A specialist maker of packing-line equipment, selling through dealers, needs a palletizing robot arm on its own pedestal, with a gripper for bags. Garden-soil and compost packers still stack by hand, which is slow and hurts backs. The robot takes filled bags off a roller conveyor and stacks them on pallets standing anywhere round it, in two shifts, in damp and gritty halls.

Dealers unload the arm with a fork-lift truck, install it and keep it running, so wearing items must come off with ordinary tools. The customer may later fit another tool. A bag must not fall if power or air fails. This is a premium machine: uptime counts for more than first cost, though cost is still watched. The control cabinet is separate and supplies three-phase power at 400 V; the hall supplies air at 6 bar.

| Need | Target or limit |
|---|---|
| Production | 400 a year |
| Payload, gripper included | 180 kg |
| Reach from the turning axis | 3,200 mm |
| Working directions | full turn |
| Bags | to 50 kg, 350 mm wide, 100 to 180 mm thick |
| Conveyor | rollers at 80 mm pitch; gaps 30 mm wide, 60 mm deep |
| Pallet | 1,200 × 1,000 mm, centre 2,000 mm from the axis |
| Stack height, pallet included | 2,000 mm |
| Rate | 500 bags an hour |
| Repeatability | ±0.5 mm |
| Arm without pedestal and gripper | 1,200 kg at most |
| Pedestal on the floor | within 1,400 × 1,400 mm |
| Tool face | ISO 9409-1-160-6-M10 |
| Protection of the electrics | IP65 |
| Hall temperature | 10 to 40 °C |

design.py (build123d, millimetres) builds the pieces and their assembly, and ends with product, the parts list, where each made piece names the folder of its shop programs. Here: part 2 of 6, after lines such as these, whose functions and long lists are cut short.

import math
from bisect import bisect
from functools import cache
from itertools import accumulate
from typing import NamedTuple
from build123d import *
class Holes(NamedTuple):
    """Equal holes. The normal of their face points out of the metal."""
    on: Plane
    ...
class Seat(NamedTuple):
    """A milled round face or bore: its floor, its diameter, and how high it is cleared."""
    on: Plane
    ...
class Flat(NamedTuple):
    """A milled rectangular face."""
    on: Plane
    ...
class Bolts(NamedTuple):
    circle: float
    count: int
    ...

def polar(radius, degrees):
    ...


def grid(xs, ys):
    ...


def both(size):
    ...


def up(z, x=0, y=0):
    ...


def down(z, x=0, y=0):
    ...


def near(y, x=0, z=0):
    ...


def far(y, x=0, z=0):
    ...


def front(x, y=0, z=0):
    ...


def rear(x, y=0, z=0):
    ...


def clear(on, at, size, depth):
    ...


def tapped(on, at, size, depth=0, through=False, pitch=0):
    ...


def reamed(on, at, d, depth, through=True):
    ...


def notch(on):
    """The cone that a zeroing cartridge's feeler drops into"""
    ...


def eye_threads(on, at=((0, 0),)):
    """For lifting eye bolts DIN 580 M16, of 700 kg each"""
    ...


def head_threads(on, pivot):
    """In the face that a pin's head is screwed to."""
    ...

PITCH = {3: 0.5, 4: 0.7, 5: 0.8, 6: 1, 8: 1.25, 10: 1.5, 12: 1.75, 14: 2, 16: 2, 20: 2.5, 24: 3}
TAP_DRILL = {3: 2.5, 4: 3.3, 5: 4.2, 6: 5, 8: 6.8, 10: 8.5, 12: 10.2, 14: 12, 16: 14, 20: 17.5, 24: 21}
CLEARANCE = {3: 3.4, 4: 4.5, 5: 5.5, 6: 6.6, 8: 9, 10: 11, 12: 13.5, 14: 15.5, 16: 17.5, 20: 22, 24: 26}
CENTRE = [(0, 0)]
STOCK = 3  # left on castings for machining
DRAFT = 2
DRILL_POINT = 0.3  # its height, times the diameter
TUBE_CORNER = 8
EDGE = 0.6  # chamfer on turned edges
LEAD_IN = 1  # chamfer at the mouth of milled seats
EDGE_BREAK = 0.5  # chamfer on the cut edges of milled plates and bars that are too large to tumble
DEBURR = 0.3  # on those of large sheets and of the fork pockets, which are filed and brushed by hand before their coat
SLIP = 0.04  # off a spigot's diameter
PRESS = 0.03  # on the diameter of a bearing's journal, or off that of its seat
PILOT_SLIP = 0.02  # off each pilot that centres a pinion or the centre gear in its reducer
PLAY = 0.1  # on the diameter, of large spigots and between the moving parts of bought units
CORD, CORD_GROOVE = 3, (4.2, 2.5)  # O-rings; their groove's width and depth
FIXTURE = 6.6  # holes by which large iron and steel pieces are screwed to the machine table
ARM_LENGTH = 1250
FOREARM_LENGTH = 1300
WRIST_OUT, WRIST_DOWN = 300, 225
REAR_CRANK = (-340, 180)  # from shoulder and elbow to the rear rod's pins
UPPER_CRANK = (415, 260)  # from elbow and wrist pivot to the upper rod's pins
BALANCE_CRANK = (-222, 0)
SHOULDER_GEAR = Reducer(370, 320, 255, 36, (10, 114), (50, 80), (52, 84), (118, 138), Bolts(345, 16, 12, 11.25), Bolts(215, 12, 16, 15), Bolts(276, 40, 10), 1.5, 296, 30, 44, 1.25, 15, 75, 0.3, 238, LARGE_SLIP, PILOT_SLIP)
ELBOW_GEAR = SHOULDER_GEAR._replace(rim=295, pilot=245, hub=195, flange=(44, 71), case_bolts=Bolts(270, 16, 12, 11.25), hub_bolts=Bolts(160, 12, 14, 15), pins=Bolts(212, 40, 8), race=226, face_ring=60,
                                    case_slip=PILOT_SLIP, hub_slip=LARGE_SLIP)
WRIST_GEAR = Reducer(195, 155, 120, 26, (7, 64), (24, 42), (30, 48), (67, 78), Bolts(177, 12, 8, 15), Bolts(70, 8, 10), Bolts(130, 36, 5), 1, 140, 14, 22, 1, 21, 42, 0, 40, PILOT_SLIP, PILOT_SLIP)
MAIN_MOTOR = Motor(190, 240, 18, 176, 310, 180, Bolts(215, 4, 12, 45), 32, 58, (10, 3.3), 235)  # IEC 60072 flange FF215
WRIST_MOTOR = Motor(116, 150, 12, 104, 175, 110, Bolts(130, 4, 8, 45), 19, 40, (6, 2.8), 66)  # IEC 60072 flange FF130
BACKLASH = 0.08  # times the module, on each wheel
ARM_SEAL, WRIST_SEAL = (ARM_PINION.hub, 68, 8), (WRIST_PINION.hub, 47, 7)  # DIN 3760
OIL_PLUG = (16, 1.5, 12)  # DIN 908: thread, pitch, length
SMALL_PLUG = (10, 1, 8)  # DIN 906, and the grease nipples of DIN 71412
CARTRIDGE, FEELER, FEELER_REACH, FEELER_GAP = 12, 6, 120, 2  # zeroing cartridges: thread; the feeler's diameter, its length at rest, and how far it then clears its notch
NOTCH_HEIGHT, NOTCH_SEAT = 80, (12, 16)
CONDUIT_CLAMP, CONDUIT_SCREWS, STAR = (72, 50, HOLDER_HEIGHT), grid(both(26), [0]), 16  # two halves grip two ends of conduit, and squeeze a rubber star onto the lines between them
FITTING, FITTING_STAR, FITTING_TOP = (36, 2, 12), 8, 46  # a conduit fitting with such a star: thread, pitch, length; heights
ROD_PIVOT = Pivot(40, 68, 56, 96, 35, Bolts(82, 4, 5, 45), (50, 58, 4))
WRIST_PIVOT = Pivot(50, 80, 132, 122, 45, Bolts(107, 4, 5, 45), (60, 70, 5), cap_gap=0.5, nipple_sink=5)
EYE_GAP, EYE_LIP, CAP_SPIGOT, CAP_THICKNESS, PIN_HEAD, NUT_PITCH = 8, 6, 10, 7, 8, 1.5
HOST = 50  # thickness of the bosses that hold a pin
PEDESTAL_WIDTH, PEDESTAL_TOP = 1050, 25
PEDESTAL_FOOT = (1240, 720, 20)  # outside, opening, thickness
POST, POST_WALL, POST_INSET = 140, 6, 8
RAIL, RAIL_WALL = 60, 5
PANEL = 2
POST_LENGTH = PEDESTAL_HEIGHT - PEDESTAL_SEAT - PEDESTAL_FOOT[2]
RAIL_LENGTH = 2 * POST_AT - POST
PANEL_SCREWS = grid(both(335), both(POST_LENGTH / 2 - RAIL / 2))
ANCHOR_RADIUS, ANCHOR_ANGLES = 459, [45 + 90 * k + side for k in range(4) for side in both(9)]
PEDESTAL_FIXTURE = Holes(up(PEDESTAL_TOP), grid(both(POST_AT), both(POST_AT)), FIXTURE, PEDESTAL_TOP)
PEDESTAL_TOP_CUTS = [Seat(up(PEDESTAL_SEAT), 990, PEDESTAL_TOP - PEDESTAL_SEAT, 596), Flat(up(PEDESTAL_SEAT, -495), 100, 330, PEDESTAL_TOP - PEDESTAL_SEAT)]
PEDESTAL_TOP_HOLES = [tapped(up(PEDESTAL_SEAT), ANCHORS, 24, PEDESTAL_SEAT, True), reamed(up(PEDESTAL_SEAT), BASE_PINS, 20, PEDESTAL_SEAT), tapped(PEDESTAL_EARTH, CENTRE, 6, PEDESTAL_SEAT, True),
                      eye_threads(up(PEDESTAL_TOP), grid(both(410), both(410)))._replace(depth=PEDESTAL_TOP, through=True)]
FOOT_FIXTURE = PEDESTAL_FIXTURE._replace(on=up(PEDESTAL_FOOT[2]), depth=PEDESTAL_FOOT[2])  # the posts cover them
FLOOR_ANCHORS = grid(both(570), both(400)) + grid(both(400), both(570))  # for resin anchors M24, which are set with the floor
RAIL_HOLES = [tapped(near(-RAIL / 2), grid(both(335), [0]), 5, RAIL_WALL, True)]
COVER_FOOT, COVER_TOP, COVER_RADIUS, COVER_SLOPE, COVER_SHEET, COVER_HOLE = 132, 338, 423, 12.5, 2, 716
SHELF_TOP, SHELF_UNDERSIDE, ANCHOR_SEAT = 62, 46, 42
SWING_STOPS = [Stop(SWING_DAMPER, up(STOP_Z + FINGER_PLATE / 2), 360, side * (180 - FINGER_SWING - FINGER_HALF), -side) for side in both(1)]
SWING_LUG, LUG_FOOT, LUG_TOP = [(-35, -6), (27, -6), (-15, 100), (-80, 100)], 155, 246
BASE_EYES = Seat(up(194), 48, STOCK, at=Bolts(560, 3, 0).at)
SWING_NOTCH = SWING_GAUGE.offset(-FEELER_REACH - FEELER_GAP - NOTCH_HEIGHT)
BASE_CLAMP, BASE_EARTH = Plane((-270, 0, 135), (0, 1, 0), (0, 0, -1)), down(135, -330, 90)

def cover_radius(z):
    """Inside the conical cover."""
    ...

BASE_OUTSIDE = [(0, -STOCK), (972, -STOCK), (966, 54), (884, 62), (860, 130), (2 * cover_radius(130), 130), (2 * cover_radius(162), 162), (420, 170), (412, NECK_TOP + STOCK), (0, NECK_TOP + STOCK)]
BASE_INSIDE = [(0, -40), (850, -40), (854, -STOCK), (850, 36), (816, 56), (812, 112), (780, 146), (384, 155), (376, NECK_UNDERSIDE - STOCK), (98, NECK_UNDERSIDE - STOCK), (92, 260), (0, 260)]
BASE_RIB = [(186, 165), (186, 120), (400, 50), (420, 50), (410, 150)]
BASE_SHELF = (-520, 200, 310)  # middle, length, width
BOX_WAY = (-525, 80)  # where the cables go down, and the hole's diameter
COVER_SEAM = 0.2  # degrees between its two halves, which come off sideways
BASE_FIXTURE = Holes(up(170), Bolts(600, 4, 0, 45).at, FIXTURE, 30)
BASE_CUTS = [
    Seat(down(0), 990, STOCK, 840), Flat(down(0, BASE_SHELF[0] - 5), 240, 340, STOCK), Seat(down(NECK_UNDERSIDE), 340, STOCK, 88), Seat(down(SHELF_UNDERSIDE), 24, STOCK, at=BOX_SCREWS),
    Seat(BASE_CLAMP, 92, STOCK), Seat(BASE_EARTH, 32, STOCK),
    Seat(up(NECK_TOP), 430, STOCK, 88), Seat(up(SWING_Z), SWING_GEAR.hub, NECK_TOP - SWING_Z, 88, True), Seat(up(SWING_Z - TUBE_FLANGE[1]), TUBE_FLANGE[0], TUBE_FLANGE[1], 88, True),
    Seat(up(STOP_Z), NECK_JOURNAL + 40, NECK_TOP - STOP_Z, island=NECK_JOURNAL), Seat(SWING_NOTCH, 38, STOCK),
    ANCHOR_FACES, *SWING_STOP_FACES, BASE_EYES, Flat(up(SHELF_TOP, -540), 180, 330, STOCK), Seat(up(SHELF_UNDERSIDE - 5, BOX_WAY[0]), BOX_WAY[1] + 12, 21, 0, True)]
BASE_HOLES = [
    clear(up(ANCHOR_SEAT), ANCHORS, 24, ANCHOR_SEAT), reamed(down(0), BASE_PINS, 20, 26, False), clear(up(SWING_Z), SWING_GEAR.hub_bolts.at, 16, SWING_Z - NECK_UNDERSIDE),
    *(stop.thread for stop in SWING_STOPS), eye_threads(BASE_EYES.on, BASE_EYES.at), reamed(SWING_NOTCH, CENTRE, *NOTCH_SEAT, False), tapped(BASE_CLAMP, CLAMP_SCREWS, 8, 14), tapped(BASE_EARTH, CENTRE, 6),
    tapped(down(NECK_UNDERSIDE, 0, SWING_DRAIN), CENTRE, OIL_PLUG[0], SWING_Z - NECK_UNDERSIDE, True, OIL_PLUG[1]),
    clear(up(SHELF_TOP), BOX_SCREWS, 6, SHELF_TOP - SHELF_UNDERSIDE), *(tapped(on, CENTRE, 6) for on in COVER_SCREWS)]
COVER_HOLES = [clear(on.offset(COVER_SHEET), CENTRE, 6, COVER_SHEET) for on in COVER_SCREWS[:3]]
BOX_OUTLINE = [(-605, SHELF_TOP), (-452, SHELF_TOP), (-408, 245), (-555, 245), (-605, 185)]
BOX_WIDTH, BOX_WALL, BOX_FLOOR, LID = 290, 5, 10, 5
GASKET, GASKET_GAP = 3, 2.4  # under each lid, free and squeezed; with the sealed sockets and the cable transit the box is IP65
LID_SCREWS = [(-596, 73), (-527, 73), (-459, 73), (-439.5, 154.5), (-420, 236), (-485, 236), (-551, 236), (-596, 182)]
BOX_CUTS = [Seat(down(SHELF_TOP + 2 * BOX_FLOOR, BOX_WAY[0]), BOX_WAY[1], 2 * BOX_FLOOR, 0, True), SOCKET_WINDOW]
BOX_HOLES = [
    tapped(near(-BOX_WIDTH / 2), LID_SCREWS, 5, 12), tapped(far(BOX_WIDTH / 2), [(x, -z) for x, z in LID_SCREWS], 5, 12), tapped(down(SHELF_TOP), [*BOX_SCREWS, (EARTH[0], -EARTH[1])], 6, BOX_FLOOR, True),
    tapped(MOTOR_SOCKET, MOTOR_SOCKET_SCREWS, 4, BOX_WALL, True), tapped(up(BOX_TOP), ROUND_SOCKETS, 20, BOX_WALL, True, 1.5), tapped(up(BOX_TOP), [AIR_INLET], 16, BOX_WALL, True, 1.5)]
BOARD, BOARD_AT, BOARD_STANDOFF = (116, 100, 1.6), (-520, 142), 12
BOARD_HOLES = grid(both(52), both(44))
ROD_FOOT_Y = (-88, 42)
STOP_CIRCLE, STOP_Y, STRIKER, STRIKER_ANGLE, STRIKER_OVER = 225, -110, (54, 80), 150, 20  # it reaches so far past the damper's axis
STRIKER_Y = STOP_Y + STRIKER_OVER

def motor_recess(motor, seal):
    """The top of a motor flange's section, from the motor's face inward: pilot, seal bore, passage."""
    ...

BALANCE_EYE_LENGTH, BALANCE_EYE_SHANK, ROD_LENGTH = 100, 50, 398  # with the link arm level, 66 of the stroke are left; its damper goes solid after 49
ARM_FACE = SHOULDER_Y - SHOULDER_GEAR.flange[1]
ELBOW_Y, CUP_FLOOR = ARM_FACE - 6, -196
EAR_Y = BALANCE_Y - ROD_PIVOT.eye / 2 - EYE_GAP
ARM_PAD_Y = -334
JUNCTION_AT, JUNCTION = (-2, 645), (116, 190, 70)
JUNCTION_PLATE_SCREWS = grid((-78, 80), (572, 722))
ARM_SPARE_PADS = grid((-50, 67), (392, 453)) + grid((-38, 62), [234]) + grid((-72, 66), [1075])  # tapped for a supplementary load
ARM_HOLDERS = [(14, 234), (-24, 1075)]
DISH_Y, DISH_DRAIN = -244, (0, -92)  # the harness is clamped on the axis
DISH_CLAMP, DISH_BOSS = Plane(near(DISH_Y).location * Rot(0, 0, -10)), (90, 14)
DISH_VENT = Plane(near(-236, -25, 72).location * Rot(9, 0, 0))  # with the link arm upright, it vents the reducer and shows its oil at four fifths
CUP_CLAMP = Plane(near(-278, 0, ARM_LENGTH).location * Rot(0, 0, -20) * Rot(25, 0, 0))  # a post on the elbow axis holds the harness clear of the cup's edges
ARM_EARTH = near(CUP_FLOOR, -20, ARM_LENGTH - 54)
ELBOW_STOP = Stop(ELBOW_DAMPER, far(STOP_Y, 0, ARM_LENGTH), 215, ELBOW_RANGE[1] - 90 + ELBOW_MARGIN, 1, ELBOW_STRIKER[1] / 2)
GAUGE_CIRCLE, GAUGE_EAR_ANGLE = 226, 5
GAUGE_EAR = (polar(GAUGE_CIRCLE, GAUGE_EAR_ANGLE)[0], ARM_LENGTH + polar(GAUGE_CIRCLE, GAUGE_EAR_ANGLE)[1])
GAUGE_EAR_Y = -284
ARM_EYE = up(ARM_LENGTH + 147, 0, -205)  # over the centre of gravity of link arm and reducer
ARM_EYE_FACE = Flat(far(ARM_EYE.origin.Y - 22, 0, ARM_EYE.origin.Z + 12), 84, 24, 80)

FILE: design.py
ARM_CUTS = [
    ARM_EYE_FACE, Seat(far(ARM_FACE), 388, STOCK, 300), Seat(far(ARM_FACE - 36), SHOULDER_GEAR.pilot, 36, 300, True), Seat(far(ARM_FACE - 36), 310, 8, 210),
    Seat(far(ARM_FACE, 0, ARM_LENGTH), 310, STOCK), Seat(far(ELBOW_Y, 0, ARM_LENGTH), ELBOW_GEAR.hub, 6, 0, True), Flat(far(EAR_Y, BALANCE_CRANK[0] + 1, -52), 56, 160, 6, 25),
    Seat(near(EAR_Y - HOST, *BALANCE_CRANK), 140, STOCK), Seat(near(CUP_FLOOR, 0, ARM_LENGTH), 28, STOCK, at=ELBOW_GEAR.hub_bolts.at), Seat(ARM_EARTH, 22, STOCK), ELBOW_STOP.face(84),
    Seat(near(ARM_PAD_Y), 42, STOCK, at=JUNCTION_PLATE_SCREWS + ARM_SPARE_PADS + ARM_HOLDERS), Seat(near(GAUGE_EAR_Y, *GAUGE_EAR), 26, STOCK), Seat(near(DISH_Y), 98, STOCK), Seat(near(DISH_Y, *DISH_DRAIN), 42, STOCK)]
ARM_HOLES = [
    tapped(far(ARM_FACE), SHOULDER_GEAR.case_bolts.at, 12), clear(far(ELBOW_Y, 0, ARM_LENGTH), ELBOW_GEAR.hub_bolts.at, 14, ELBOW_Y - CUP_FLOOR), reamed(near(EAR_Y - HOST), [BALANCE_CRANK], ROD_PIVOT.pin, HOST),
    tapped(near(ARM_PAD_Y), JUNCTION_PLATE_SCREWS + ARM_SPARE_PADS + ARM_HOLDERS, 8, 36, True), tapped(near(GAUGE_EAR_Y, *GAUGE_EAR), CENTRE, CARTRIDGE, 30, True),
    notch(far(STRIKER_Y, *polar(STOP_CIRCLE, STRIKER_ANGLE))), head_threads(near(EAR_Y - HOST, *BALANCE_CRANK), ROD_PIVOT), tapped(ARM_EARTH, CENTRE, 6),
    *(tapped(on, CONDUIT_SCREWS, 8, 18) for on in (DISH_CLAMP, CUP_CLAMP)), tapped(near(DISH_Y), [DISH_DRAIN], OIL_PLUG[0], 30, True, OIL_PLUG[1]),
    tapped(DISH_VENT, CENTRE, SMALL_PLUG[0], 24, True, SMALL_PLUG[1]), ELBOW_STOP.thread, eye_threads(ARM_EYE)]
JUNCTION_PLATE = 5
JUNCTION_SCREWS = grid(both(35), both(60))
JUNCTION_LID_SCREWS = grid(both(50), both(87))
JUNCTION_PLATE_HOLES = [tapped(up(JUNCTION_PLATE, *JUNCTION_AT), JUNCTION_SCREWS, 5, JUNCTION_PLATE, True)]

# ---------------------------------------------------------------- forearm and elbow; the origin lies on the elbow axis
FOREARM_HALF = -ELBOW_Y - ELBOW_GEAR.flange[1]
FOREARM_WALL = 8
FOREARM_SIDES, FOREARM_NECK = (12, 16), 580  # from its neck on, the near and the far wall are thicker, for the holes in them
FOREARM_BODY = [(0, -146, 146, -80, 80), (110, -144, 146, -82, 82), (220, -118, 140, -82, 82), (400, -58, 120, -82, 82), (580, -27, 100, -80, 80), (760, -25, 84, -76, 76),
                (1000, -39, 65, -70, 70), (1200, -53, 55, -64, 64), (1300, -56, 56, -62, 62)]  # x, z0, z1, y0, y1
FOREARM_HUB = 306
FOREARM_WINDOWS, FOREARM_WINDOW = [far(83, 300, 20), far(79, 700, 32), far(68, 1120, 6)], 54  # where the core is borne; the first takes a grommet and the others plugs
FOREARM_WINDOW_DEPTH = 22
FOREARM_HOLDERS, FOREARM_PAD_Y = [(465, 62), (1075, 14)], -84
HARNESS_IN, HARNESS_OUT, HARNESS_HOLE, FOREARM_CLEAT = up(140, 300), near(-67, 1145, 3), 40, near(-74, 1208)
SLEEVE, SLEEVE_HOLE = (13, 18), 18.25
WRIST_SEAT, WRIST_SEAT_COLLAR = 92, (97, 4)
RISE_SWITCH, RISE_SWITCH_SIZE, RISE_SWITCH_OUT = far(96, 230, 22), (18, 1, 70), 18  # the lever's rim, 3 away, leaves it clear at 9 degrees above level and trips it at 10; thread, pitch, length
STRIKER_RIB = (160, 80, 48)  # inside the forearm it ties the striker to the hub
ELBOW_NOTCH = near(GAUGE_EAR_Y + FEELER_REACH + FEELER_GAP + NOTCH_HEIGHT, *polar(GAUGE_CIRCLE, GAUGE_EAR_ANGLE + 20))  # the elbow is zeroed at 110 degrees
ELBOW_PLUGS = [up(148), down(-148)]
FOREARM_CUTS = [
    *(s for on in (near(-FOREARM_HALF), far(FOREARM_HALF)) for s in (Seat(on, 316, STOCK, 230), Seat(on.offset(-45), ELBOW_GEAR.pilot, 45, 230, True))),
    *(Seat(side(y, FOREARM_LENGTH), 134, STOCK, 80) for side, y in zip((near, far), both(WRIST_PIVOT.eye / 2))),
    Seat(near(WRIST_SEAT_COLLAR[1] - WRIST_PIVOT.eye / 2, FOREARM_LENGTH), WRIST_SEAT_COLLAR[0] + 0.4, WRIST_SEAT_COLLAR[1], 80, True),
    *(Seat(side(0, FOREARM_LENGTH).offset(-1), WRIST_SEAT, WRIST_PIVOT.eye / 2 + 1 - sunk, 80, not sunk) for side, sunk in ((near, WRIST_SEAT_COLLAR[1]), (far, 0))),
    *(s for on in FOREARM_WINDOWS for s in (Seat(on, 76, STOCK, 40), Seat(on.offset(-FOREARM_WINDOW_DEPTH), FOREARM_WINDOW, FOREARM_WINDOW_DEPTH, 40, True))), Seat(RISE_SWITCH, 44, STOCK), Seat(ELBOW_NOTCH, 38, STOCK),
    Seat(near(FOREARM_PAD_Y), 52, STOCK, at=FOREARM_HOLDERS), Seat(FOREARM_CLEAT, 46, STOCK), *(Seat(on, 28, 6) for on in ELBOW_PLUGS)]
FOREARM_HOLES = [
    Holes(near(-FOREARM_HALF), ELBOW_GEAR.case_bolts.at, SLEEVE_HOLE, 2 * FOREARM_HALF), tapped(near(-WRIST_PIVOT.eye / 2, FOREARM_LENGTH), WRIST_PIVOT.cap_bolts.at, 5, 12),
    tapped(near(FOREARM_PAD_Y), FOREARM_HOLDERS, 8, 30, True), tapped(FOREARM_CLEAT, CENTRE, 6, 24, True), *(tapped(on, CENTRE, OIL_PLUG[0], 30, True, OIL_PLUG[1]) for on in ELBOW_PLUGS),
    *(tapped(on, CENTRE, d, 24, True, pitch) for on, (d, pitch, _) in ((RISE_SWITCH, RISE_SWITCH_SIZE), (HARNESS_IN, FITTING))), reamed(ELBOW_NOTCH, CENTRE, *NOTCH_SEAT), Holes(HARNESS_OUT, CENTRE, HARNESS_HOLE, 18)]
LEVER_Y = (114, 114 + HOST)
LEVER_BEARING = (160, 200, 20)  # 61832 C3, with 0.046 to 0.091 of radial clearance
LEVER_BEARING_Y = LEVER_Y[1] - 2 * LEVER_BEARING[2]
LEVER_JOURNAL, LEVER_BORE = LEVER_BEARING[0] - 0.03, LEVER_BEARING[1] - PRESS  # the aluminium journal grows into its rings as it warms; the fits take 0.018 of the clearance cold, and 0.036 warm
SHIM, HUB_SHOULDER = 1, 172  # a shim under each pair of rings is peeled until flange and ring clamp them
SHIM_Y = LEVER_BEARING_Y - SHIM
ELBOW_MOTOR_Y = 220
HUB_BOLTS = Bolts(122, 6, 10)
HUB_RING_Y, HUB_BORE = FOREARM_HALF - 8, 84
ELBOW_HUB = [(220, 70), (ELBOW_GEAR.pilot - PILOT_SLIP, 70), (ELBOW_GEAR.pilot - PILOT_SLIP, FOREARM_HALF), (ELBOW_GEAR.rim, FOREARM_HALF), (ELBOW_GEAR.rim, 109), (HUB_SHOULDER, 109), (HUB_SHOULDER, SHIM_Y),
             (LEVER_JOURNAL, SHIM_Y), (LEVER_JOURNAL, LEVER_Y[1]), (HUB_BORE, LEVER_Y[1]), (HUB_BORE, 88), (220, 88)]
ELBOW_HUB_HOLES = [tapped(up(109), ELBOW_GEAR.case_bolts.at, 12, 109 - FOREARM_HALF, True), tapped(up(LEVER_Y[1]), HUB_BOLTS.at, HUB_BOLTS.size, 24)]
ELBOW_FLANGE_DEPTH = ELBOW_MOTOR_Y - LEVER_Y[1]
ELBOW_FLANGE_END, ELBOW_RING_Z = -ELBOW_FLANGE_DEPTH - 22, -ELBOW_FLANGE_DEPTH - 16
ELBOW_FLANGE = [(56, ELBOW_FLANGE_END), (HUB_BORE - PILOT_SLIP, ELBOW_FLANGE_END), (HUB_BORE - PILOT_SLIP, -ELBOW_FLANGE_DEPTH), (HUB_SHOULDER, -ELBOW_FLANGE_DEPTH), (HUB_SHOULDER, -40),
                (244, -30), (244, 0), *motor_recess(MAIN_MOTOR, ARM_SEAL)]
ELBOW_FLANGE_CUTS = [Seat(up(-16), 18, 12, at=HUB_BOLTS.at)]
ELBOW_FLANGE_HOLES = [clear(up(-16), HUB_BOLTS.at, HUB_BOLTS.size, 40), tapped(up(0), MAIN_MOTOR.bolts.at, 12, 20)]

# ---------------------------------------------------------------- lever and rods
LEVER_OUTLINE = [(-345, 222), (-270, 192), (-110, 168), (120, 168), (320, 235), (395, 304), (440, 218), (250, 95), (112, -50), (-112, -50), (-150, 22), (-215, 70), (-330, 112), (-372, 160)]
LEVER_POCKETS = [[(-275, 162), (-100, 140), (-138, 62), (-205, 100), (-275, 126)], [(85, 138), (135, 142), (335, 212), (345, 192), (232, 120), (150, 35)]]
LEVER_HUB, LEVER_BOSSES, SLING_HOLE = 256, (100, 112), (-237, 140)
RING_BOLTS, LEVER_RING = Bolts(226, 6, 6), (190, 246, 5)
LEVER_CUTS = [
    *(Seat(side(y, *at), d + 10, STOCK, opening) for side, y in zip((near, far), LEVER_Y) for at, d, opening in (((0, 0), LEVER_HUB, 176), (REAR_CRANK, LEVER_BOSSES[0], 0), (UPPER_CRANK, LEVER_BOSSES[1], 0))),
    Seat(far(SHIM_Y), LEVER_BORE, LEVER_Y[1] - SHIM_Y, 176, True), Seat(far(LEVER_Y[0] - 0.5), LEVER_RING[0], SHIM_Y - LEVER_Y[0] + 0.5, 176)]
LEVER_HOLES = [reamed(near(LEVER_Y[0]), [REAR_CRANK, UPPER_CRANK], ROD_PIVOT.pin, HOST), tapped(far(LEVER_Y[1]), RING_BOLTS.at, RING_BOLTS.size, 14),
               head_threads(far(LEVER_Y[1], *REAR_CRANK), ROD_PIVOT), head_threads(near(LEVER_Y[0], *UPPER_CRANK), ROD_PIVOT), Holes(near(LEVER_Y[0] + STOCK), [SLING_HOLE], 16, HOST - 2 * STOCK)]
REAR_ROD_Y = (ROD_FOOT_Y[1] + LEVER_Y[0]) / 2
REAR_ROD_BODY = [(0, -46, 46), (70, -88, 28), (135, -114, -22), (270, -157, -74), (460, -207, -103), (625, -224, -112), (790, -205, -100), (960, -156, -62), (1090, -106, -14), (1170, -72, 20), (1250, -44, 44)]  # z, x0, x1
REAR_ROD_HALF, REAR_ROD_FLANGE, REAR_ROD_WEB = 25, 24, 16


def eye_cuts(pivot, mouth):
    """The bearing seat in an eye, and the lip behind it that takes the seal."""
    return [Seat(mouth.offset(EYE_LIP - pivot.eye), pivot.race - PRESS, pivot.eye - EYE_LIP, 0, True), Seat(mouth.offset(-pivot.eye - 0.5), pivot.seal[1], EYE_LIP + 0.5)]


EYE_HALF = ROD_PIVOT.eye / 2
REAR_ROD_MOUTHS = [far(EYE_HALF), near(-EYE_HALF, 0, ARM_LENGTH)]
REAR_ROD_CUTS = [*(Seat(side(y, 0, z), 114, STOCK) for side, y in zip((near, far), both(EYE_HALF)) for z in (0, ARM_LENGTH)), *(s for on in REAR_ROD_MOUTHS for s in eye_cuts(ROD_PIVOT, on))]
REAR_ROD_HOLES = [tapped(on, ROD_PIVOT.cap_bolts.at, 5, 12) for on in REAR_ROD_MOUTHS]
UPPER_ROD_Y = LEVER_Y[1] + EYE_GAP + EYE_HALF
UPPER_TUBE = (70, 40, 3)  # height, width, wall
EYE_SHOULDER, TANG_LENGTH, BOND_LINE, TANG_BOND_LINE = 70, 70, 0.1, 0.4  # the last takes up the extrusion's scatter
TANG = [size - 2 * UPPER_TUBE[2] - 2 * TANG_BOND_LINE for size in UPPER_TUBE[:2]]
TANG_BOLTS = grid((EYE_SHOULDER + 22, EYE_SHOULDER + 52), [0])  # they bear the rod's force without the glue
UPPER_ROD_HOLES = [Holes(up(UPPER_TUBE[1] / 2), TANG_BOLTS + [(FOREARM_LENGTH - x, y) for x, y in TANG_BOLTS], 8.4, UPPER_TUBE[1])]
ROD_EYE_CUTS = [*eye_cuts(ROD_PIVOT, up(EYE_HALF)), *(Flat(side(z, EYE_SHOULDER + 40), 80, 100, EYE_HALF - TANG[1] / 2) for side, z in zip((down, up), both(TANG[1] / 2)))]
ROD_EYE_HOLES = [tapped(up(EYE_HALF), ROD_PIVOT.cap_bolts.at, 5, 12)]
TANG_HOLES = [UPPER_ROD_HOLES[0]._replace(on=up(TANG[1] / 2), at=TANG_BOLTS, depth=TANG[1])]
BALANCE_EYE_CUTS = eye_cuts(ROD_PIVOT, up(EYE_HALF))
BALANCE_EYE_HOLES = [*ROD_EYE_HOLES, tapped(front(BALANCE_EYE_LENGTH), CENTRE, 24, 40, pitch=2)]

# ---------------------------------------------------------------- wrist; its origin lies on the pivot
WRIST_GEAR_Z, WRIST_SHOULDER, WRIST_MOTOR_Z, SKIRT_Z = -200, -128, -54, -180
WRIST_HOST_Y = WRIST_PIVOT.eye / 2 + EYE_GAP
WRIST_SKIRT = [(0, SKIRT_Z - STOCK), (222, SKIRT_Z - STOCK), (224, -120), (0, -120)]
WRIST_BODY = [(-160, 205, 395, -95, 92), (-130, 160, 413, -113, 116), (-95, 112, 416, -115, 134), (-40, 96, 418, -116, 140), (30, 96, 423, -116, 140), (92, 102, 434, -118, 140)]  # z, x0, x1, y0, y1
WRIST_ROOM = [(-92, 150, 400, -98, 104), (-40, 110, 406, -104, 110), (30, 108, 411, -104, 110), (120, 114, 424, -106, 110)]
HORN_OUTLINE = [(-32, 52), (130, 160), (385, 300), (456, 250), (428, 80), (395, -110), (190, -120), (90, -80), (-10, -62)]
HORN_POCKET = [(150, 128), (368, 252), (368, 140)]
WRIST_WINDOW = (245, 12, 146, 56)  # x, z, length, height
WRIST_HOLDER = near(-122, 330, -50)
WRIST_FAR_HOLDER = far(LEVER_Y[1], 350, -60)
WRIST_CLEAT = near(-108, 140, 12)
WRIST_NOSE, HORN_HOLE = [(400, -12), (452, 54), (452, 82), (400, 82)], (408, 188)
FLANGE_NOTCH, FLANGE_RIM = -104, 42  # a notch in the tool flange's rim, under a cartridge that stands beside the motor
WRIST_GAUGE = up(FLANGE_RIM - WRIST_DOWN + FEELER_GAP + FEELER_REACH, WRIST_OUT + FLANGE_NOTCH)
WRIST_DRAINS = Holes(down(-150, 180), grid([0], both(26)), 6, 60)
WRIST_CUTS = [
    Seat(far(LEVER_Y[1]), 146, STOCK), Seat(far(LEVER_Y[1], *UPPER_CRANK), 110, STOCK), Seat(WRIST_FAR_HOLDER, 44, STOCK), Seat(near(WRIST_HOST_Y), 140, STOCK), Seat(near(LEVER_Y[0], *UPPER_CRANK), 110, STOCK), Seat(WRIST_HOLDER, 46, STOCK),
    Seat(WRIST_CLEAT, 46, STOCK), Seat(down(SKIRT_Z, WRIST_OUT), 234, STOCK, 186), Seat(down(WRIST_SHOULDER, WRIST_OUT), WRIST_GEAR.rim + 3, WRIST_SHOULDER - SKIRT_Z, 186), Seat(down(WRIST_SHOULDER, WRIST_OUT), 190, 8, 140),
    Seat(down(-90, WRIST_OUT), WRIST_GEAR.pilot, -90 - WRIST_SHOULDER, 140, True), Seat(far(WRIST_HOST_Y - 0.5), WRIST_PIVOT.pin, LEVER_Y[1] - WRIST_HOST_Y + 0.5, 40, True)]
WRIST_HOLES = [
    reamed(far(LEVER_Y[1], *UPPER_CRANK), CENTRE, ROD_PIVOT.pin, HOST), head_threads(near(LEVER_Y[0], *UPPER_CRANK), ROD_PIVOT), head_threads(far(LEVER_Y[1]), WRIST_PIVOT),
    *(Holes(on, CENTRE, FEELER + 0.5, 60) for on in (WRIST_GAUGE, down(SKIRT_Z, WRIST_OUT + FLANGE_NOTCH))), tapped(WRIST_GAUGE, CENTRE, CARTRIDGE, 16),
    tapped(down(WRIST_SHOULDER, WRIST_OUT), WRIST_GEAR.case_bolts.at, 8, 20), tapped(WRIST_HOLDER, CENTRE, 8, 30, True), tapped(WRIST_FAR_HOLDER, CENTRE, 8, 18), WRIST_DRAINS,
    tapped(WRIST_CLEAT, CENTRE, 6), Holes(near(LEVER_Y[0] + 4), [HORN_HOLE], 16, HOST - 8)]
WRIST_FLANGE_FOOT, WRIST_FLANGE_STEP = WRIST_GEAR_Z + WRIST_GEAR.flange[1] - WRIST_MOTOR_Z, WRIST_SHOULDER - WRIST_MOTOR_Z
WRIST_DOME, WRIST_FLANGE_LEDGE, WRIST_FLANGE_ROOF = 143, -80, -30  # the room of the spur gears; its oil stands 10 under the roof and 28 over them
WRIST_PLUGS = grid(both(66), [0])  # one fills and one vents, through that roof; the drain is in the tool flange
WRIST_FLANGE = [(WRIST_GEAR.pilot, WRIST_FLANGE_FOOT), (WRIST_GEAR.rim, WRIST_FLANGE_FOOT), (WRIST_GEAR.rim, WRIST_FLANGE_STEP), (WRIST_GEAR.pilot - SLIP, WRIST_FLANGE_STEP), (WRIST_GEAR.pilot - SLIP, 0),
                *motor_recess(WRIST_MOTOR, WRIST_SEAL), (WRIST_SEAL[0] + 6, WRIST_FLANGE_ROOF), (WRIST_DOME, WRIST_FLANGE_ROOF), (WRIST_DOME, WRIST_FLANGE_LEDGE), (WRIST_GEAR.pilot, WRIST_FLANGE_LEDGE)]
WRIST_FLANGE_HOLES = [clear(down(WRIST_FLANGE_FOOT), WRIST_GEAR.case_bolts.at, 8, WRIST_FLANGE_STEP - WRIST_FLANGE_FOOT), tapped(up(0), WRIST_MOTOR.bolts.at, 8),
                      Holes(up(0), WRIST_PLUGS, 9, -WRIST_FLANGE_ROOF), tapped(up(0), WRIST_PLUGS, SMALL_PLUG[0], 12, pitch=SMALL_PLUG[1])]
TOOL_BOLTS, TOOL_PILOT, TOOL_PIN = Bolts(160, 6, 10, 30), 100, (80, 0)  # ISO 9409-1-160-6-M10
TOOL_PLATE = WRIST_DOWN + WRIST_GEAR_Z
TOOL_FLANGE = [(0, 8), (TOOL_PILOT, 8), (TOOL_PILOT, 0), (200, 0), (200, 8), (215, 8), (215, FLANGE_RIM), (197, FLANGE_RIM), (197, 30), (WRIST_GEAR.hub, 30), (WRIST_GEAR.hub, TOOL_PLATE), (0, TOOL_PLATE)]
CARRIER_SCREW_Z, DRAIN_Z = 18.5, 11.5  # the heads lie under the floor of the centring recess
TOOL_FLANGE_WEEPS = Holes(down(0), Bolts(TOOL_BOLTS.circle, 3, 0, 60).at, FIXTURE, 30)  # they drain its cup, and hold it on the machine table
TOOL_FLANGE_CUTS = [Seat(down(CARRIER_SCREW_Z), 18, CARRIER_SCREW_Z - 8, at=WRIST_GEAR.hub_bolts.at), Seat(down(DRAIN_Z), 26, DRAIN_Z - 8)]
TOOL_FLANGE_HOLES = [tapped(down(0), TOOL_BOLTS.at, 10, 19), reamed(down(0), [TOOL_PIN], 10, 12, False), clear(down(CARRIER_SCREW_Z), WRIST_GEAR.hub_bolts.at, 10, TOOL_PLATE - CARRIER_SCREW_Z),
                     tapped(down(DRAIN_Z), CENTRE, OIL_PLUG[0], TOOL_PLATE - DRAIN_Z, True, OIL_PLUG[1]), notch(up(FLANGE_RIM, FLANGE_NOTCH))]

# ---------------------------------------------------------------- gripper; its origin is the middle of the tool flange
FRAME_TOP, FRAME_PLATE, FRAME_X, FRAME_HALF = -70, 15, (-308, 212), 108
FRAME_UNDER = FRAME_TOP - FRAME_PLATE
ADAPTER = [(88, FRAME_TOP), (138, FRAME_TOP), (138, -14), (186, -14), (186, 0), (TOOL_PILOT - SLIP, 0), (TOOL_PILOT - SLIP, 6), (88, 6)]
FRAME_SCREWS, FRAME_PINS = grid(both(40), both(40)), grid(both(57), [0])
ADAPTER_HOLES = [clear(up(0), TOOL_BOLTS.at, 10, 14), reamed(up(0), [TOOL_PIN], 10, 14), tapped(down(FRAME_TOP), FRAME_SCREWS, 10, 24), reamed(down(FRAME_TOP), FRAME_PINS, 10, 13, False)]
END_X, PLATE = 190, 20  # the inner face of an end plate; the thickness of end plates, cranks and lugs
SHAFT_Y, SHAFT_Z, SHAFT = 165, -300, 25
FORK_BEARING = (20, 42, 12)  # 6004
HOOD_Y, HOOD_SLOPE, HOOD_BOTTOM, SHEET, BEND = 248, 20, -262, 2, 3
HOOD_KNEE = FRAME_UNDER - (HOOD_Y - FRAME_HALF) * math.tan(math.radians(HOOD_SLOPE))
HOOD_ROOF = 140
HOOD_SCREW_Z = (-158, -190)
END_BOTTOM = SHAFT_Z - 31
END_SCREW_Y, SIDE_PAD_SCREW_Y = (-80, 0, 80), (122, 138)
END_HALF = [(FRAME_HALF, FRAME_UNDER), (HOOD_Y, HOOD_KNEE), (HOOD_Y, -205), (SHAFT_Y - 5, -215), (SHAFT_Y - 5, SHAFT_Z), (SHAFT_Y, SHAFT_Z), (SHAFT_Y, END_BOTTOM), (108, END_BOTTOM), (108, -190), (60, -140)]
END_PLATE_CUTS = [Seat(up(PLATE - FORK_BEARING[2]), FORK_BEARING[1] - PRESS, FORK_BEARING[2], 30, True, grid(both(SHAFT_Y), [SHAFT_Z]))]
END_PLATE_HOLES = [
    tapped(far(FRAME_UNDER, 0, PLATE / 2), grid(END_SCREW_Y, [0]), 8, 18), *(tapped(side(x, z, PLATE / 2), CENTRE, 5, 12) for side, x in zip((rear, front), both(HOOD_Y)) for z in HOOD_SCREW_Z),
    tapped(near(END_BOTTOM, 0, PLATE / 2), [(side * y, 0) for side in both(1) for y in SIDE_PAD_SCREW_Y], 5, 12)]
JOURNAL, JOURNAL_END = FORK_BEARING[0] + PRESS / 3, END_X + FORK_BEARING[2]
FORK_SHAFT = [(0, -JOURNAL_END), (JOURNAL, -JOURNAL_END), (JOURNAL, -END_X), (SHAFT, -END_X), (SHAFT, END_X), (JOURNAL, END_X), (JOURNAL, JOURNAL_END), (0, JOURNAL_END)]
CRANK_X, FORK_CRANK, FORK_SWING, CLEVIS_PIN, CROSS_PIN = 120, 90, 40, 12, 6
CLEVIS_BUSH, TINE_PIN, TINE_PIN_Z = 14, 5, -17  # a spring pin through bar and tine keeps the tine from turning
FORK_SHAFT_HOLES = [reamed(front(SHAFT / 2), grid([0], both(CRANK_X)), CROSS_PIN, SHAFT)]
BAR_GAP, BAR, BAR_X = 35, (40, 56), (-262, 322)
BUMPER, BUMPER_STUD, BUMPER_SEAT = (30, 30), (8, 13), up(BAR[1] / 2, 278)
CRANK_PIN = polar(FORK_CRANK, 90 + FORK_SWING / 2)
BLOCK_HOLES = [reamed(up(PLATE / 2), CENTRE, SHAFT, PLATE), reamed(front(25), CENTRE, CROSS_PIN, 25 + BAR_GAP), tapped(rear(-BAR_GAP), grid(both(16), [0]), 8, 18)]
CRANK_HOLES = [*BLOCK_HOLES, reamed(up(PLATE / 2), [CRANK_PIN], CLEVIS_BUSH, PLATE)]
TINE, TINE_PITCH, TINES, TINE_DROP, TINE_REACH, TINE_BEND, TINE_SOCKET = 16, 80, 7, 272, 175, 36, 36
TINE_X = [TINE_PITCH * (k - (TINES - 1) / 2) for k in range(TINES)]
TINE_TOP = TINE_SOCKET - BAR[1] / 2
BAR_CUTS = [Seat(down(TINE_TOP), TINE + PLAY, TINE_SOCKET, 0, True, grid(TINE_X, [0]))]
BAR_HOLES = [clear(up(BAR[1] / 2), grid(TINE_X, [0]), 8, BAR[1] - TINE_SOCKET), clear(near(-BAR[0] / 2), grid(both(CRANK_X), both(16)), 8, BAR[0]),
             Holes(near(-BAR[0] / 2), grid(TINE_X, [TINE_PIN_Z]), TINE_PIN, BAR[0]), tapped(BUMPER_SEAT, CENTRE, BUMPER_STUD[0])]
CYLINDER_LENGTH, CYLINDER_STROKE = 260, -2 * CRANK_PIN[0]  # between its pins, with the fork shut
LUG_Y, LUG_Z = CRANK_PIN[0] - SHAFT_Y + CYLINDER_LENGTH, SHAFT_Z + CRANK_PIN[1]
LUG_HOLES = [reamed(up(PLATE / 2), CENTRE, CLEVIS_BUSH, PLATE), tapped(far(FRAME_UNDER - LUG_Z), grid(both(22), [0]), 8, 18)]
LUG_SCREWS = [(side * CRANK_X, side * LUG_Y + y) for side in (1, -1) for y in both(22)]
PAD_CYLINDER, PAD_STROKE, PAD_Z = (48, 124, 235), 150, -500
PAD_CYLINDER_SCREWS, PAD_SCREWS = grid(both(15), both(22)), grid(both(14), both(22))
TOP_PAD = (370, 200, 20)
SIDE_PAD_Y, SIDE_PAD_BOTTOM = (110, 194), -385
VALVE_X, VALVE_SCREWS = -258, grid([0], both(55))
TUBE_WINDOW, FRAME_HOLDER = ((-262, -228), both(41)), (-150, 70)  # the valves' ports face down through the plate
FRAME_HOLES = [
    clear(up(FRAME_TOP), FRAME_SCREWS, 10, FRAME_PLATE), clear(up(FRAME_TOP), grid(both(END_X + PLATE / 2), END_SCREW_Y) + LUG_SCREWS + PAD_CYLINDER_SCREWS, 8, FRAME_PLATE),
    tapped(up(FRAME_TOP, VALVE_X), VALVE_SCREWS, 5, FRAME_PLATE, True), tapped(up(FRAME_TOP), [FRAME_HOLDER], 8, FRAME_PLATE, True), reamed(up(FRAME_TOP), FRAME_PINS, 10, FRAME_PLATE),
    Holes(up(FRAME_TOP), TOOL_BOLTS.at, 18, FRAME_PLATE)]  # a driver reaches the adapter's screws through these, so the gripper comes off whole


# ---------------------------------------------------------------- features
def chamfered(section, edge=EDGE):
    """A section of diameters and heights as radii and heights, its outside corners chamfered."""
    points, out = [Vector(d / 2, z) for d, z in section], []
    for before, here, after in zip(points[-1:] + points, points, points[1:] + points[:1]):
        a, b = here - before, after - here
        if edge and here.X and min(a.length, b.length) > 2 * edge and a.normalized().cross(b.normalized()).Z > 0.9:
            out += [here - a.normalized() * edge, here + b.normalized() * edge]
        else:
            out.append(here)
    return [(p.X, p.Y) for p in out]


def turn(section, on=Plane.XY, edge=EDGE, mode=Mode.ADD):
    """Revolves a section of diameters and heights, given anticlockwise, about the normal of a plane."""
    with BuildSketch(Plane(on.origin, on.x_dir, -on.y_dir)) as half:
        Polygon(*chamfered(section, edge), align=None)
    revolve(half.sketch.faces(), Axis(on.origin, on.z_dir), mode=mode)


def ring(bore, outside, z0, z1):
    return [(bore, z0), (outside, z0), (outside, z1), (bore, z1)]


def rounded(points, radius, keep=lambda point: False):
    """A polygon with its corners rounded, as far as their sides allow."""
    corners, path = [Vector(p) for p in points], []
    for before, here, after in zip(corners[-1:] + corners, corners, corners[1:] + corners[:1]):
        a, b = before - here, after - here
        half = math.radians(a.get_angle(b)) / 2
        if keep(here) or half > math.radians(84):
            path.append([here])
            continue
        run = min(radius / math.tan(half), 0.45 * a.length, 0.45 * b.length)
        crown = here + (a.normalized() + b.normalized()).normalized() * run * (1 - math.sin(half)) / math.cos(half)
        path.append([here + a.normalized() * run, crown, here + b.normalized() * run])
    with BuildSketch() as sketch:
        with BuildLine():
            for corner, following in zip(path, path[1:] + path[:1]):
                if len(corner) == 3:
                    ThreePointArc(*corner)
                Line(corner[-1], following[0])
        make_face()
    return sketch.sketch.face()


def cast_round(section, on=Plane.XY, radius=6, mode=Mode.ADD):
    """A round body of a casting, with its corners rounded."""
    half = rounded([(d / 2, z) for d, z in section], radius, lambda point: point.X == 0)
    revolve(Plane(on.origin, on.x_dir, -on.y_dir) * half, Axis(on.origin, on.z_dir), mode=mode)


def boss(face, d, depth, mode=Mode.ADD):
    """A cast boss under a face that will be milled."""
    foot = d + 2 * (depth + STOCK) * math.tan(math.radians(DRAFT))
    half = rounded([(0, -depth), (foot / 2, -depth), (d / 2, STOCK), (0, STOCK)], 5, lambda point: point.X == 0 or point.Y < 0)
    revolve(Plane(face.origin, face.x_dir, -face.y_dir) * half, Axis(face.origin, face.z_dir), mode=mode)


def stop_lug(stop, outline, foot, top):
    """A cast lug behind a damper, between two heights along the joint's axis."""
    plan = Pos(stop.joint.z_dir * foot) * (stop.plan * rounded(outline, 8))
    extrude(plan, abs(top - foot), dir=stop.joint.z_dir * math.copysign(1, top - foot), taper=DRAFT)


def striker(top, size, height):
    with BuildSketch(top) as plan:
        RectangleRounded(*size, 8)
    extrude(plan.sketch, -height, taper=-DRAFT)

def barrel(d, y0, y1, parting):
    """The section of a round body that is drafted both ways from the parting."""
    slope = 2 * math.tan(math.radians(DRAFT))
    return [(0, y0), (d - slope * (parting - y0), y0), (d, parting), (d - slope * (y1 - parting), y1), (0, y1)]


def cored_hole(at, d, ys, parting):
    """The core of a hole along y that is machined to d, with a print at each end."""
    turn(barrel(d - 2 * STOCK, ys[0] - 30, ys[1] + 30, parting), far(0, *at), 0)


def cast_plate(outline, y, half, radius):
    """A plate that is drafted both ways from its middle, with rounded edges."""
    with BuildPart() as plate:
        extrude(near(y) * outline, half, both=True, taper=DRAFT)
        faces = plate.faces().sort_by(Axis.Y)
        fillet(faces[0].edges() + faces[-1].edges(), radius)
    add(plate.part)


def places(on, at):
    return [on.location * Pos(x, y) for x, y in at]


def cutters(section, on, at):
    cutter = Solid.revolve(Face(Wire.make_polygon([(d / 2, 0, z) for d, z in section])), 360, Axis.Z)
    return [place * cutter for place in places(on, at)]


def pitch_of(holes):
    return holes.pitch or PITCH[holes.d]


def pilot_drill(holes):
    """Diameter and depth of the hole that is drilled first."""
    if holes.kind == "tapped":
        return holes.d - holes.pitch if holes.pitch else TAP_DRILL[holes.d], holes.depth + math.ceil(2 * pitch_of(holes))
    return (holes.d - (0.2 if holes.d < 12 else 0.25), holes.depth + 0.5) if holes.kind == "reamed" else (holes.d, holes.depth)


def countersink(holes):
    return holes.d + 1 if holes.kind == "reamed" else holes.sink


def drill(groups):
    tools = []
    for holes in groups:
        d, depth = holes.d, holes.depth + holes.through
        sink = countersink(holes)
        mouth = [(d, (d - sink) / 2), (sink + 0.4, 0.2)] if sink else [(d, 0.2)]
        core, reach = pilot_drill(holes)
        beyond = [(0, -depth - DRILL_POINT * core)] if holes.kind == "reamed" else [(0, -reach), (core, -reach)]
        foot = [(0, -depth)] if holes.through or core == d else [*beyond, (core, -depth)]
        tools += cutters([*foot, (d, -depth), *mouth, (0, 0.2)], holes.on, holes.at)
    add(tools, mode=Mode.SUBTRACT, clean=False)


def mill(cuts):
    for cut in cuts:
        if isinstance(cut, Flat):
            with BuildSketch(cut.on) as pocket:
                RectangleRounded(cut.length, cut.width, cut.corner)
            extrude(pocket.sketch, cut.height + 0.5, mode=Mode.SUBTRACT, clean=False)
        else:
            mouth = [(cut.d, cut.height - LEAD_IN), (cut.d + 2 * LEAD_IN + 1, cut.height + 0.5)] if cut.lead_in else [(cut.d, cut.height + 0.5)]
            middle = [(cut.island - 2 * LEAD_IN - 1, cut.height + 0.5), (cut.island, cut.height - LEAD_IN)] if cut.island else [(0, cut.height + 0.5)]
            add(cutters([(cut.island, 0), (cut.d, 0), *mouth, *middle], cut.on, cut.at), mode=Mode.SUBTRACT, clean=False)


def relief(thread):
    """The groove in which a turned thread ends: its diameter and its two heights."""
    beyond = thread.end + math.copysign(2 * thread.pitch, thread.end - thread.start)
    return (thread.d - 1.5 * thread.pitch if thread.male else thread.d + 0.5, *sorted((thread.end, beyond)))


def cord_groove(bore, z):
    """The groove of an O-ring that seals in this bore."""
    return bore - 2 * CORD_GROOVE[1], z - CORD_GROOVE[0] / 2, z + CORD_GROOVE[0] / 2


def groove(d, z0, z1, inside=False):
    turn(ring(0, d, z0, z1) if inside else ring(d, d + 16, z0, z1), edge=0, mode=Mode.SUBTRACT)


def face_groove(bore, on=Plane.XY):
    """For an O-ring of this bore, in a face that looks down."""
    turn(ring(bore - 1, bore - 1 + 2 * CORD_GROOVE[0], 0, CORD_GROOVE[1]), on, 0, Mode.SUBTRACT)


def block(xs, ys, zs, radius=0, mode=Mode.ADD):
    """A block between two x, two y and two z, its upright edges rounded."""
    with BuildSketch(up(zs[0], sum(xs) / 2, sum(ys) / 2)) as plan:
        RectangleRounded(xs[1] - xs[0], ys[1] - ys[0], radius) if radius else Rectangle(xs[1] - xs[0], ys[1] - ys[0])
    extrude(plan.sketch, zs[1] - zs[0], mode=mode)


def rods(on, at, d, length, mode=Mode.ADD):
    with BuildSketch(on) as plan:
        with Locations(*at):
            Circle(d / 2)
    extrude(plan.sketch, length, mode=mode)


def hexagon(flats, z0, z1, mode=Mode.ADD):
    with BuildSketch(up(z0)) as plan:
        RegularPolygon(flats / 2, 6, major_radius=False)
    extrude(plan.sketch, z1 - z0, mode=mode)


def gear(module, teeth, shift=0, first=0):
    """The outline of an involute spur gear of 20 degrees, with a tooth at the angle first."""
    pitch, pressure = module * teeth / 2, math.radians(20)
    base, tip, root = pitch * math.cos(pressure), pitch + module * (1 + shift), pitch - module * (1.25 - shift)
    thickness = module * (math.pi / 2 + 2 * shift * math.tan(pressure) - BACKLASH)

    def flank(radius, middle, side):
        angle = math.acos(min(base / radius, 1))
        return polar(radius, middle + side * math.degrees(thickness / 2 / pitch + math.tan(pressure) - pressure - math.tan(angle) + angle))

    radii = (max(base, root), (max(base, root) + tip) / 2, tip)
    edges = []
    for middle in (first + 360 * k / teeth for k in range(teeth)):
        for side in both(1):
            edges.append(Edge.make_three_point_arc(*(flank(r, middle, side) for r in radii)))
            if base > root:
                edges.append(Edge.make_line(flank(root, middle, side), flank(base, middle, side)))
        edges += [Edge.make_line(flank(tip, middle, -1), flank(tip, middle, 1)), Edge.make_line(flank(root, middle, 1), flank(root, middle + 360 / teeth, -1))]
    return Face(Wire(edges))


def cut_teeth(outline, z0, z1, mode=Mode.ADD):
    extrude(up(z0) * outline, z1 - z0, dir=(0, 0, 1), mode=mode)


def even(rows, count=24):
    """Rows at even steps, on curves that pass through the given ones and never overshoot them."""
    steps = [math.hypot(b[0] - a[0], max(abs(v - u) for u, v in zip(a[1:], b[1:]))) for a, b in zip(rows, rows[1:])]
    rates = [[(v - u) / h for u, v in zip(a, b)] for a, b, h in zip(rows, rows[1:], steps)]
    slopes = [rates[0], *([2 * p * q / (p + q) if p * q > 0 else 0 for p, q in zip(a, b)] for a, b in zip(rates, rates[1:])), rates[-1]]
    out = []
    for i in range(count):
        s, k = i * sum(steps) / (count - 1), 0
        while k < len(steps) - 1 and s > steps[k]:
            s, k = s - steps[k], k + 1
        t, h = s / steps[k], steps[k]
        out.append([(1 + 2 * t) * (1 - t) ** 2 * a + t * (1 - t) ** 2 * h * p + t * t * (3 - 2 * t) * b + t * t * (t - 1) * h * q for a, b, p, q in zip(rows[k], rows[k + 1], slopes[k], slopes[k + 1])])
    return out


def across_axis(along):
    """Turns a place along an axis and two sizes across it into a point."""
    return {"x": lambda s, a, b: Vector(s, b, a), "y": lambda s, a, b: Vector(a, s, b), "z": lambda s, a, b: Vector(a, b, s)}[along]


def faceted(rows, along, fullness, widest=None):
    """A sand core of sixteen sides through rows like those of a smooth body."""
    unit, wires = [[math.copysign(abs(round(v, 9)) ** (2 / fullness), v) for v in polar(1, 22.5 * k)] for k in range(16)], []
    for s, a0, a1, b0, b1 in rows:
        mid = (b0 + b1) / 2 if widest is None else widest
        wires.append(Wire.make_polygon([across_axis(along)(s, (a0 + a1 + (a1 - a0) * u) / 2, mid + v * (b1 - mid if v > 0 else mid - b0)) for u, v in unit]))
    add(Solid.make_loft(wires, ruled=True))


def sculpt(rows, along, fullness, widest=None, mode=Mode.ADD):
    """A smooth body through rows (place, two sizes across, two sizes deep). Fullness of either half: 2 is an ellipse, 6 nearly square."""
    point, turns, wires = across_axis(along), [k * math.pi / 200 for k in range(201)], []
    for s, a0, a1, b0, b1 in even(rows):
        middle, half, mid, edges = (a0 + a1) / 2, (a1 - a0) / 2, (b0 + b1) / 2 if widest is None else widest, []
        for high, power in zip((b0 - mid, b1 - mid), fullness):
            lean = abs(high) * math.tan(math.radians(DRAFT))
            unit = [(math.copysign(abs(math.cos(t)) ** (2 / power), math.cos(t)), round(math.sin(t), 12) ** (2 / power)) for t in turns]
            run = [0, *accumulate(math.dist(p, q) for p, q in zip(unit, unit[1:]))]
            spots = [(bisect(run, at := run[-1] * k / 12) - 1, at) for k in range(1, 12)]
            picked = [unit[0], *([u + (v - u) * (at - run[i]) / (run[i + 1] - run[i]) for u, v in zip(unit[i], unit[i + 1])] for i, at in spots), unit[-1]]
            ways = [point(0, -lean, way * high) * (run[-1] / 12) for way in (1, -1)]
            edges.append(Edge.make_spline([point(s, middle + (half - lean * v) * u, mid + high * v) for u, v in picked], ways, parameters=list(range(13)), scale=False))
        wires.append(Wire(edges))
    add(Solid.make_loft(wires), mode=mode)


# ---------------------------------------------------------------- pedestal
def pedestal_blank():
    with BuildPart() as part:
        block(both(PEDESTAL_WIDTH / 2), both(PEDESTAL_WIDTH / 2), (0, PEDESTAL_TOP), 15)
        rods(up(0), CENTRE, 600, PEDESTAL_TOP, Mode.SUBTRACT)  # the way to the swing reducer's bolts
    return part.part


def make_pedestal_top():
    with BuildPart() as part:
        add(pedestal_blank())
        chamfer(part.edges().filter_by(Plane.XY), EDGE_BREAK)
        mill(PEDESTAL_TOP_CUTS)
        drill([PEDESTAL_FIXTURE, *PEDESTAL_TOP_HOLES])
    return part.part


def foot_blank():
    outside, opening, thickness = PEDESTAL_FOOT
    with BuildPart() as part:
        with BuildSketch():
            RectangleRounded(outside, outside, 40)
            RectangleRounded(opening, opening, 40, mode=Mode.SUBTRACT)
            with Locations(*FLOOR_ANCHORS):
                Circle(CLEARANCE[24] / 2, mode=Mode.SUBTRACT)
        extrude(amount=thickness)
    return part.part


def make_pedestal_foot():
    with BuildPart() as part:
        add(foot_blank())
        chamfer(part.edges().group_by(Axis.Z)[-1], EDGE_BREAK)
        drill([FOOT_FIXTURE])
    return part.part


def box_tube(on, width, height, wall, radius, length):
    with BuildSketch(on) as section:
        RectangleRounded(width, height, radius)
        offset(amount=-wall, mode=Mode.SUBTRACT) if radius > wall else Rectangle(width - 2 * wall, height - 2 * wall, mode=Mode.SUBTRACT)
    extrude(section.sketch, length)


def make_pedestal_post():
    with BuildPart() as part:
        box_tube(up(0), POST, POST, POST_WALL, 2 * POST_WALL, POST_LENGTH)
    return part.part


def make_pedestal_rail():
    with BuildPart() as part:
        box_tube(front(-RAIL_LENGTH / 2), RAIL, RAIL, RAIL_WALL, TUBE_CORNER, RAIL_LENGTH)
        drill(RAIL_HOLES)
    return part.part


def panel_blank():
    with BuildPart() as part:
        with BuildSketch():
            RectangleRounded(RAIL_LENGTH - 12, POST_LENGTH - 12, 5)
            with Locations(*PANEL_SCREWS):
                Circle(CLEARANCE[6] / 2, mode=Mode.SUBTRACT)  # a size up, for the welded frame's scatter
        extrude(amount=PANEL)
    return part.part


def make_pedestal_panel():
    with BuildPart() as part:
        add(panel_blank())
        chamfer([edge for face in part.faces().filter_by(Plane.XY) for edge in face.outer_wire().edges()], DEBURR)
    return part.part


# ---------------------------------------------------------------- base
@cache
def base_outside():
    with BuildPart() as part:
        revolve(Plane.XZ * rounded([(d / 2, z) for d, z in BASE_OUTSIDE], 8, lambda p: p.X == 0 or p.Y < 0 or p == Vector(cover_radius(130), 130)), Axis.Z)
        with BuildSketch(up(-STOCK, BASE_SHELF[0])):
            RectangleRounded(*BASE_SHELF[1:], 20)
        extrude(amount=SHELF_TOP + 2 * STOCK, taper=DRAFT)
        for stop in SWING_STOPS:
            stop_lug(stop, SWING_LUG, *(z - stop.joint.origin.Z for z in (LUG_FOOT, LUG_TOP)))
        for place in places(BASE_EYES.on, BASE_EYES.at):
            boss(Plane(place), 40, 34)
        boss(SWING_NOTCH, 30, SWING_NOTCH.origin.Z - LUG_FOOT)
        with BuildSketch(up(ANCHOR_SEAT + STOCK)):
            with Locations(*(Rot(0, 0, angle) * Pos(ANCHOR_RADIUS + 20, 0) for angle in ANCHOR_ANGLES)):
                SlotCenterToCenter(40, 54)
        extrude(amount=90, taper=-1, mode=Mode.SUBTRACT)
    return part.part


@cache
def base_inside():
    with BuildPart() as part:
        cast_round(BASE_INSIDE, radius=10)
        with BuildSketch(up(-STOCK, -480)):  # the cables' way from the connector box
            RectangleRounded(230, 220, 20)
        extrude(amount=SHELF_UNDERSIDE, both=True, taper=DRAFT)
        for k in range(6):
            with BuildSketch(Plane.XZ.rotated((0, 0, 30 + 60 * k))):
                Polygon(*BASE_RIB, align=None)
            extrude(amount=7, both=True, mode=Mode.SUBTRACT)
        for face, d in ((BASE_CLAMP, 84), (BASE_EARTH, 24)):
            boss(face, d, 24, Mode.SUBTRACT)
    return part.part


def make_base():
    with BuildPart() as part:
        add(base_outside())
        add(base_inside(), mode=Mode.SUBTRACT)
        mill(BASE_CUTS)
        drill([BASE_FIXTURE, *BASE_HOLES])
    return part.part


def spun_section(inside, sheet, radius):
    """The section of a spun piece from the corners of its inside, which run outward with the sheet on their right."""
    points = [Vector(p) for p in inside]
    normals = [(b - a).normalized().rotate(Axis.Z, -90) for a, b in zip(points, points[1:])]
    outside = [p + (m + n) * (sheet / (1 + m.dot(n))) for p, m, n in zip(points, normals[:1] + normals, normals + normals[-1:])]
    with BuildSketch(Plane.XZ) as section:
        with BuildLine():
            FilletPolyline(*points, radius=radius)
            FilletPolyline(*outside, radius=radius + abs(sheet))
            Line(points[0], outside[0])
            Line(points[-1], outside[-1])
        make_face()
    return section.sketch


COVER_INSIDE = [(COVER_HOLE / 2, COVER_TOP), (cover_radius(COVER_TOP), COVER_TOP), (COVER_RADIUS, COVER_FOOT)]
SPUN_RADIUS = 6


def make_base_cover():
    with BuildPart() as part:
        revolve(spun_section(COVER_INSIDE, -COVER_SHEET, SPUN_RADIUS).face().rotate(Axis.Z, COVER_SEAM / 2), Axis.Z, 180 - COVER_SEAM)
        split(bisect_by=up(COVER_FOOT + 0.5))
        rims = part.faces().sort_by(Axis.Z)[0], part.faces().filter_by(GeomType.CYLINDER)[0]
        chamfer([edge for rim in rims for edge in rim.edges().filter_by(GeomType.CIRCLE)], DEBURR)
        drill(COVER_HOLES)
    return part.part


def connector_section():
    with BuildSketch() as section:
        add(rounded(BOX_OUTLINE, 9))
        with BuildSketch(mode=Mode.SUBTRACT) as room:
            Polygon(*BOX_OUTLINE, align=None)
            offset(amount=-BOX_WALL, kind=Kind.INTERSECTION)
            with Locations((BOX_WAY[0], SHELF_TOP)):
                Rectangle(300, 2 * BOX_FLOOR, mode=Mode.SUBTRACT)
            with Locations(*LID_SCREWS):
                Circle(7.5, mode=Mode.SUBTRACT)
            fillet(room.vertices(), 2)
    return section.sketch.face()


def make_connector_housing():
    with BuildPart() as part:
        extrude(Plane.XZ * connector_section(), BOX_WIDTH / 2, both=True)
        mill(BOX_CUTS)
        drill(BOX_HOLES)
    return part.part


def make_lid_gasket():
    with BuildPart() as part:
        with BuildSketch():
            add(connector_section())
            with Locations(*LID_SCREWS):
                Circle(CLEARANCE[5] / 2, mode=Mode.SUBTRACT)
        extrude(amount=GASKET)
    return part.part


def make_connector_lid():
    with BuildPart() as part:
        with BuildSketch():
            add(rounded(BOX_OUTLINE, 9))
            with Locations(*LID_SCREWS):
                Circle(CLEARANCE[5] / 2, mode=Mode.SUBTRACT)
        extrude(amount=LID)
    return part.part


BOARD_LID_HOLES = [Holes(up(LID, *BOARD_AT), BOARD_HOLES, 4.2, LID)]  # for self-clinching standoffs
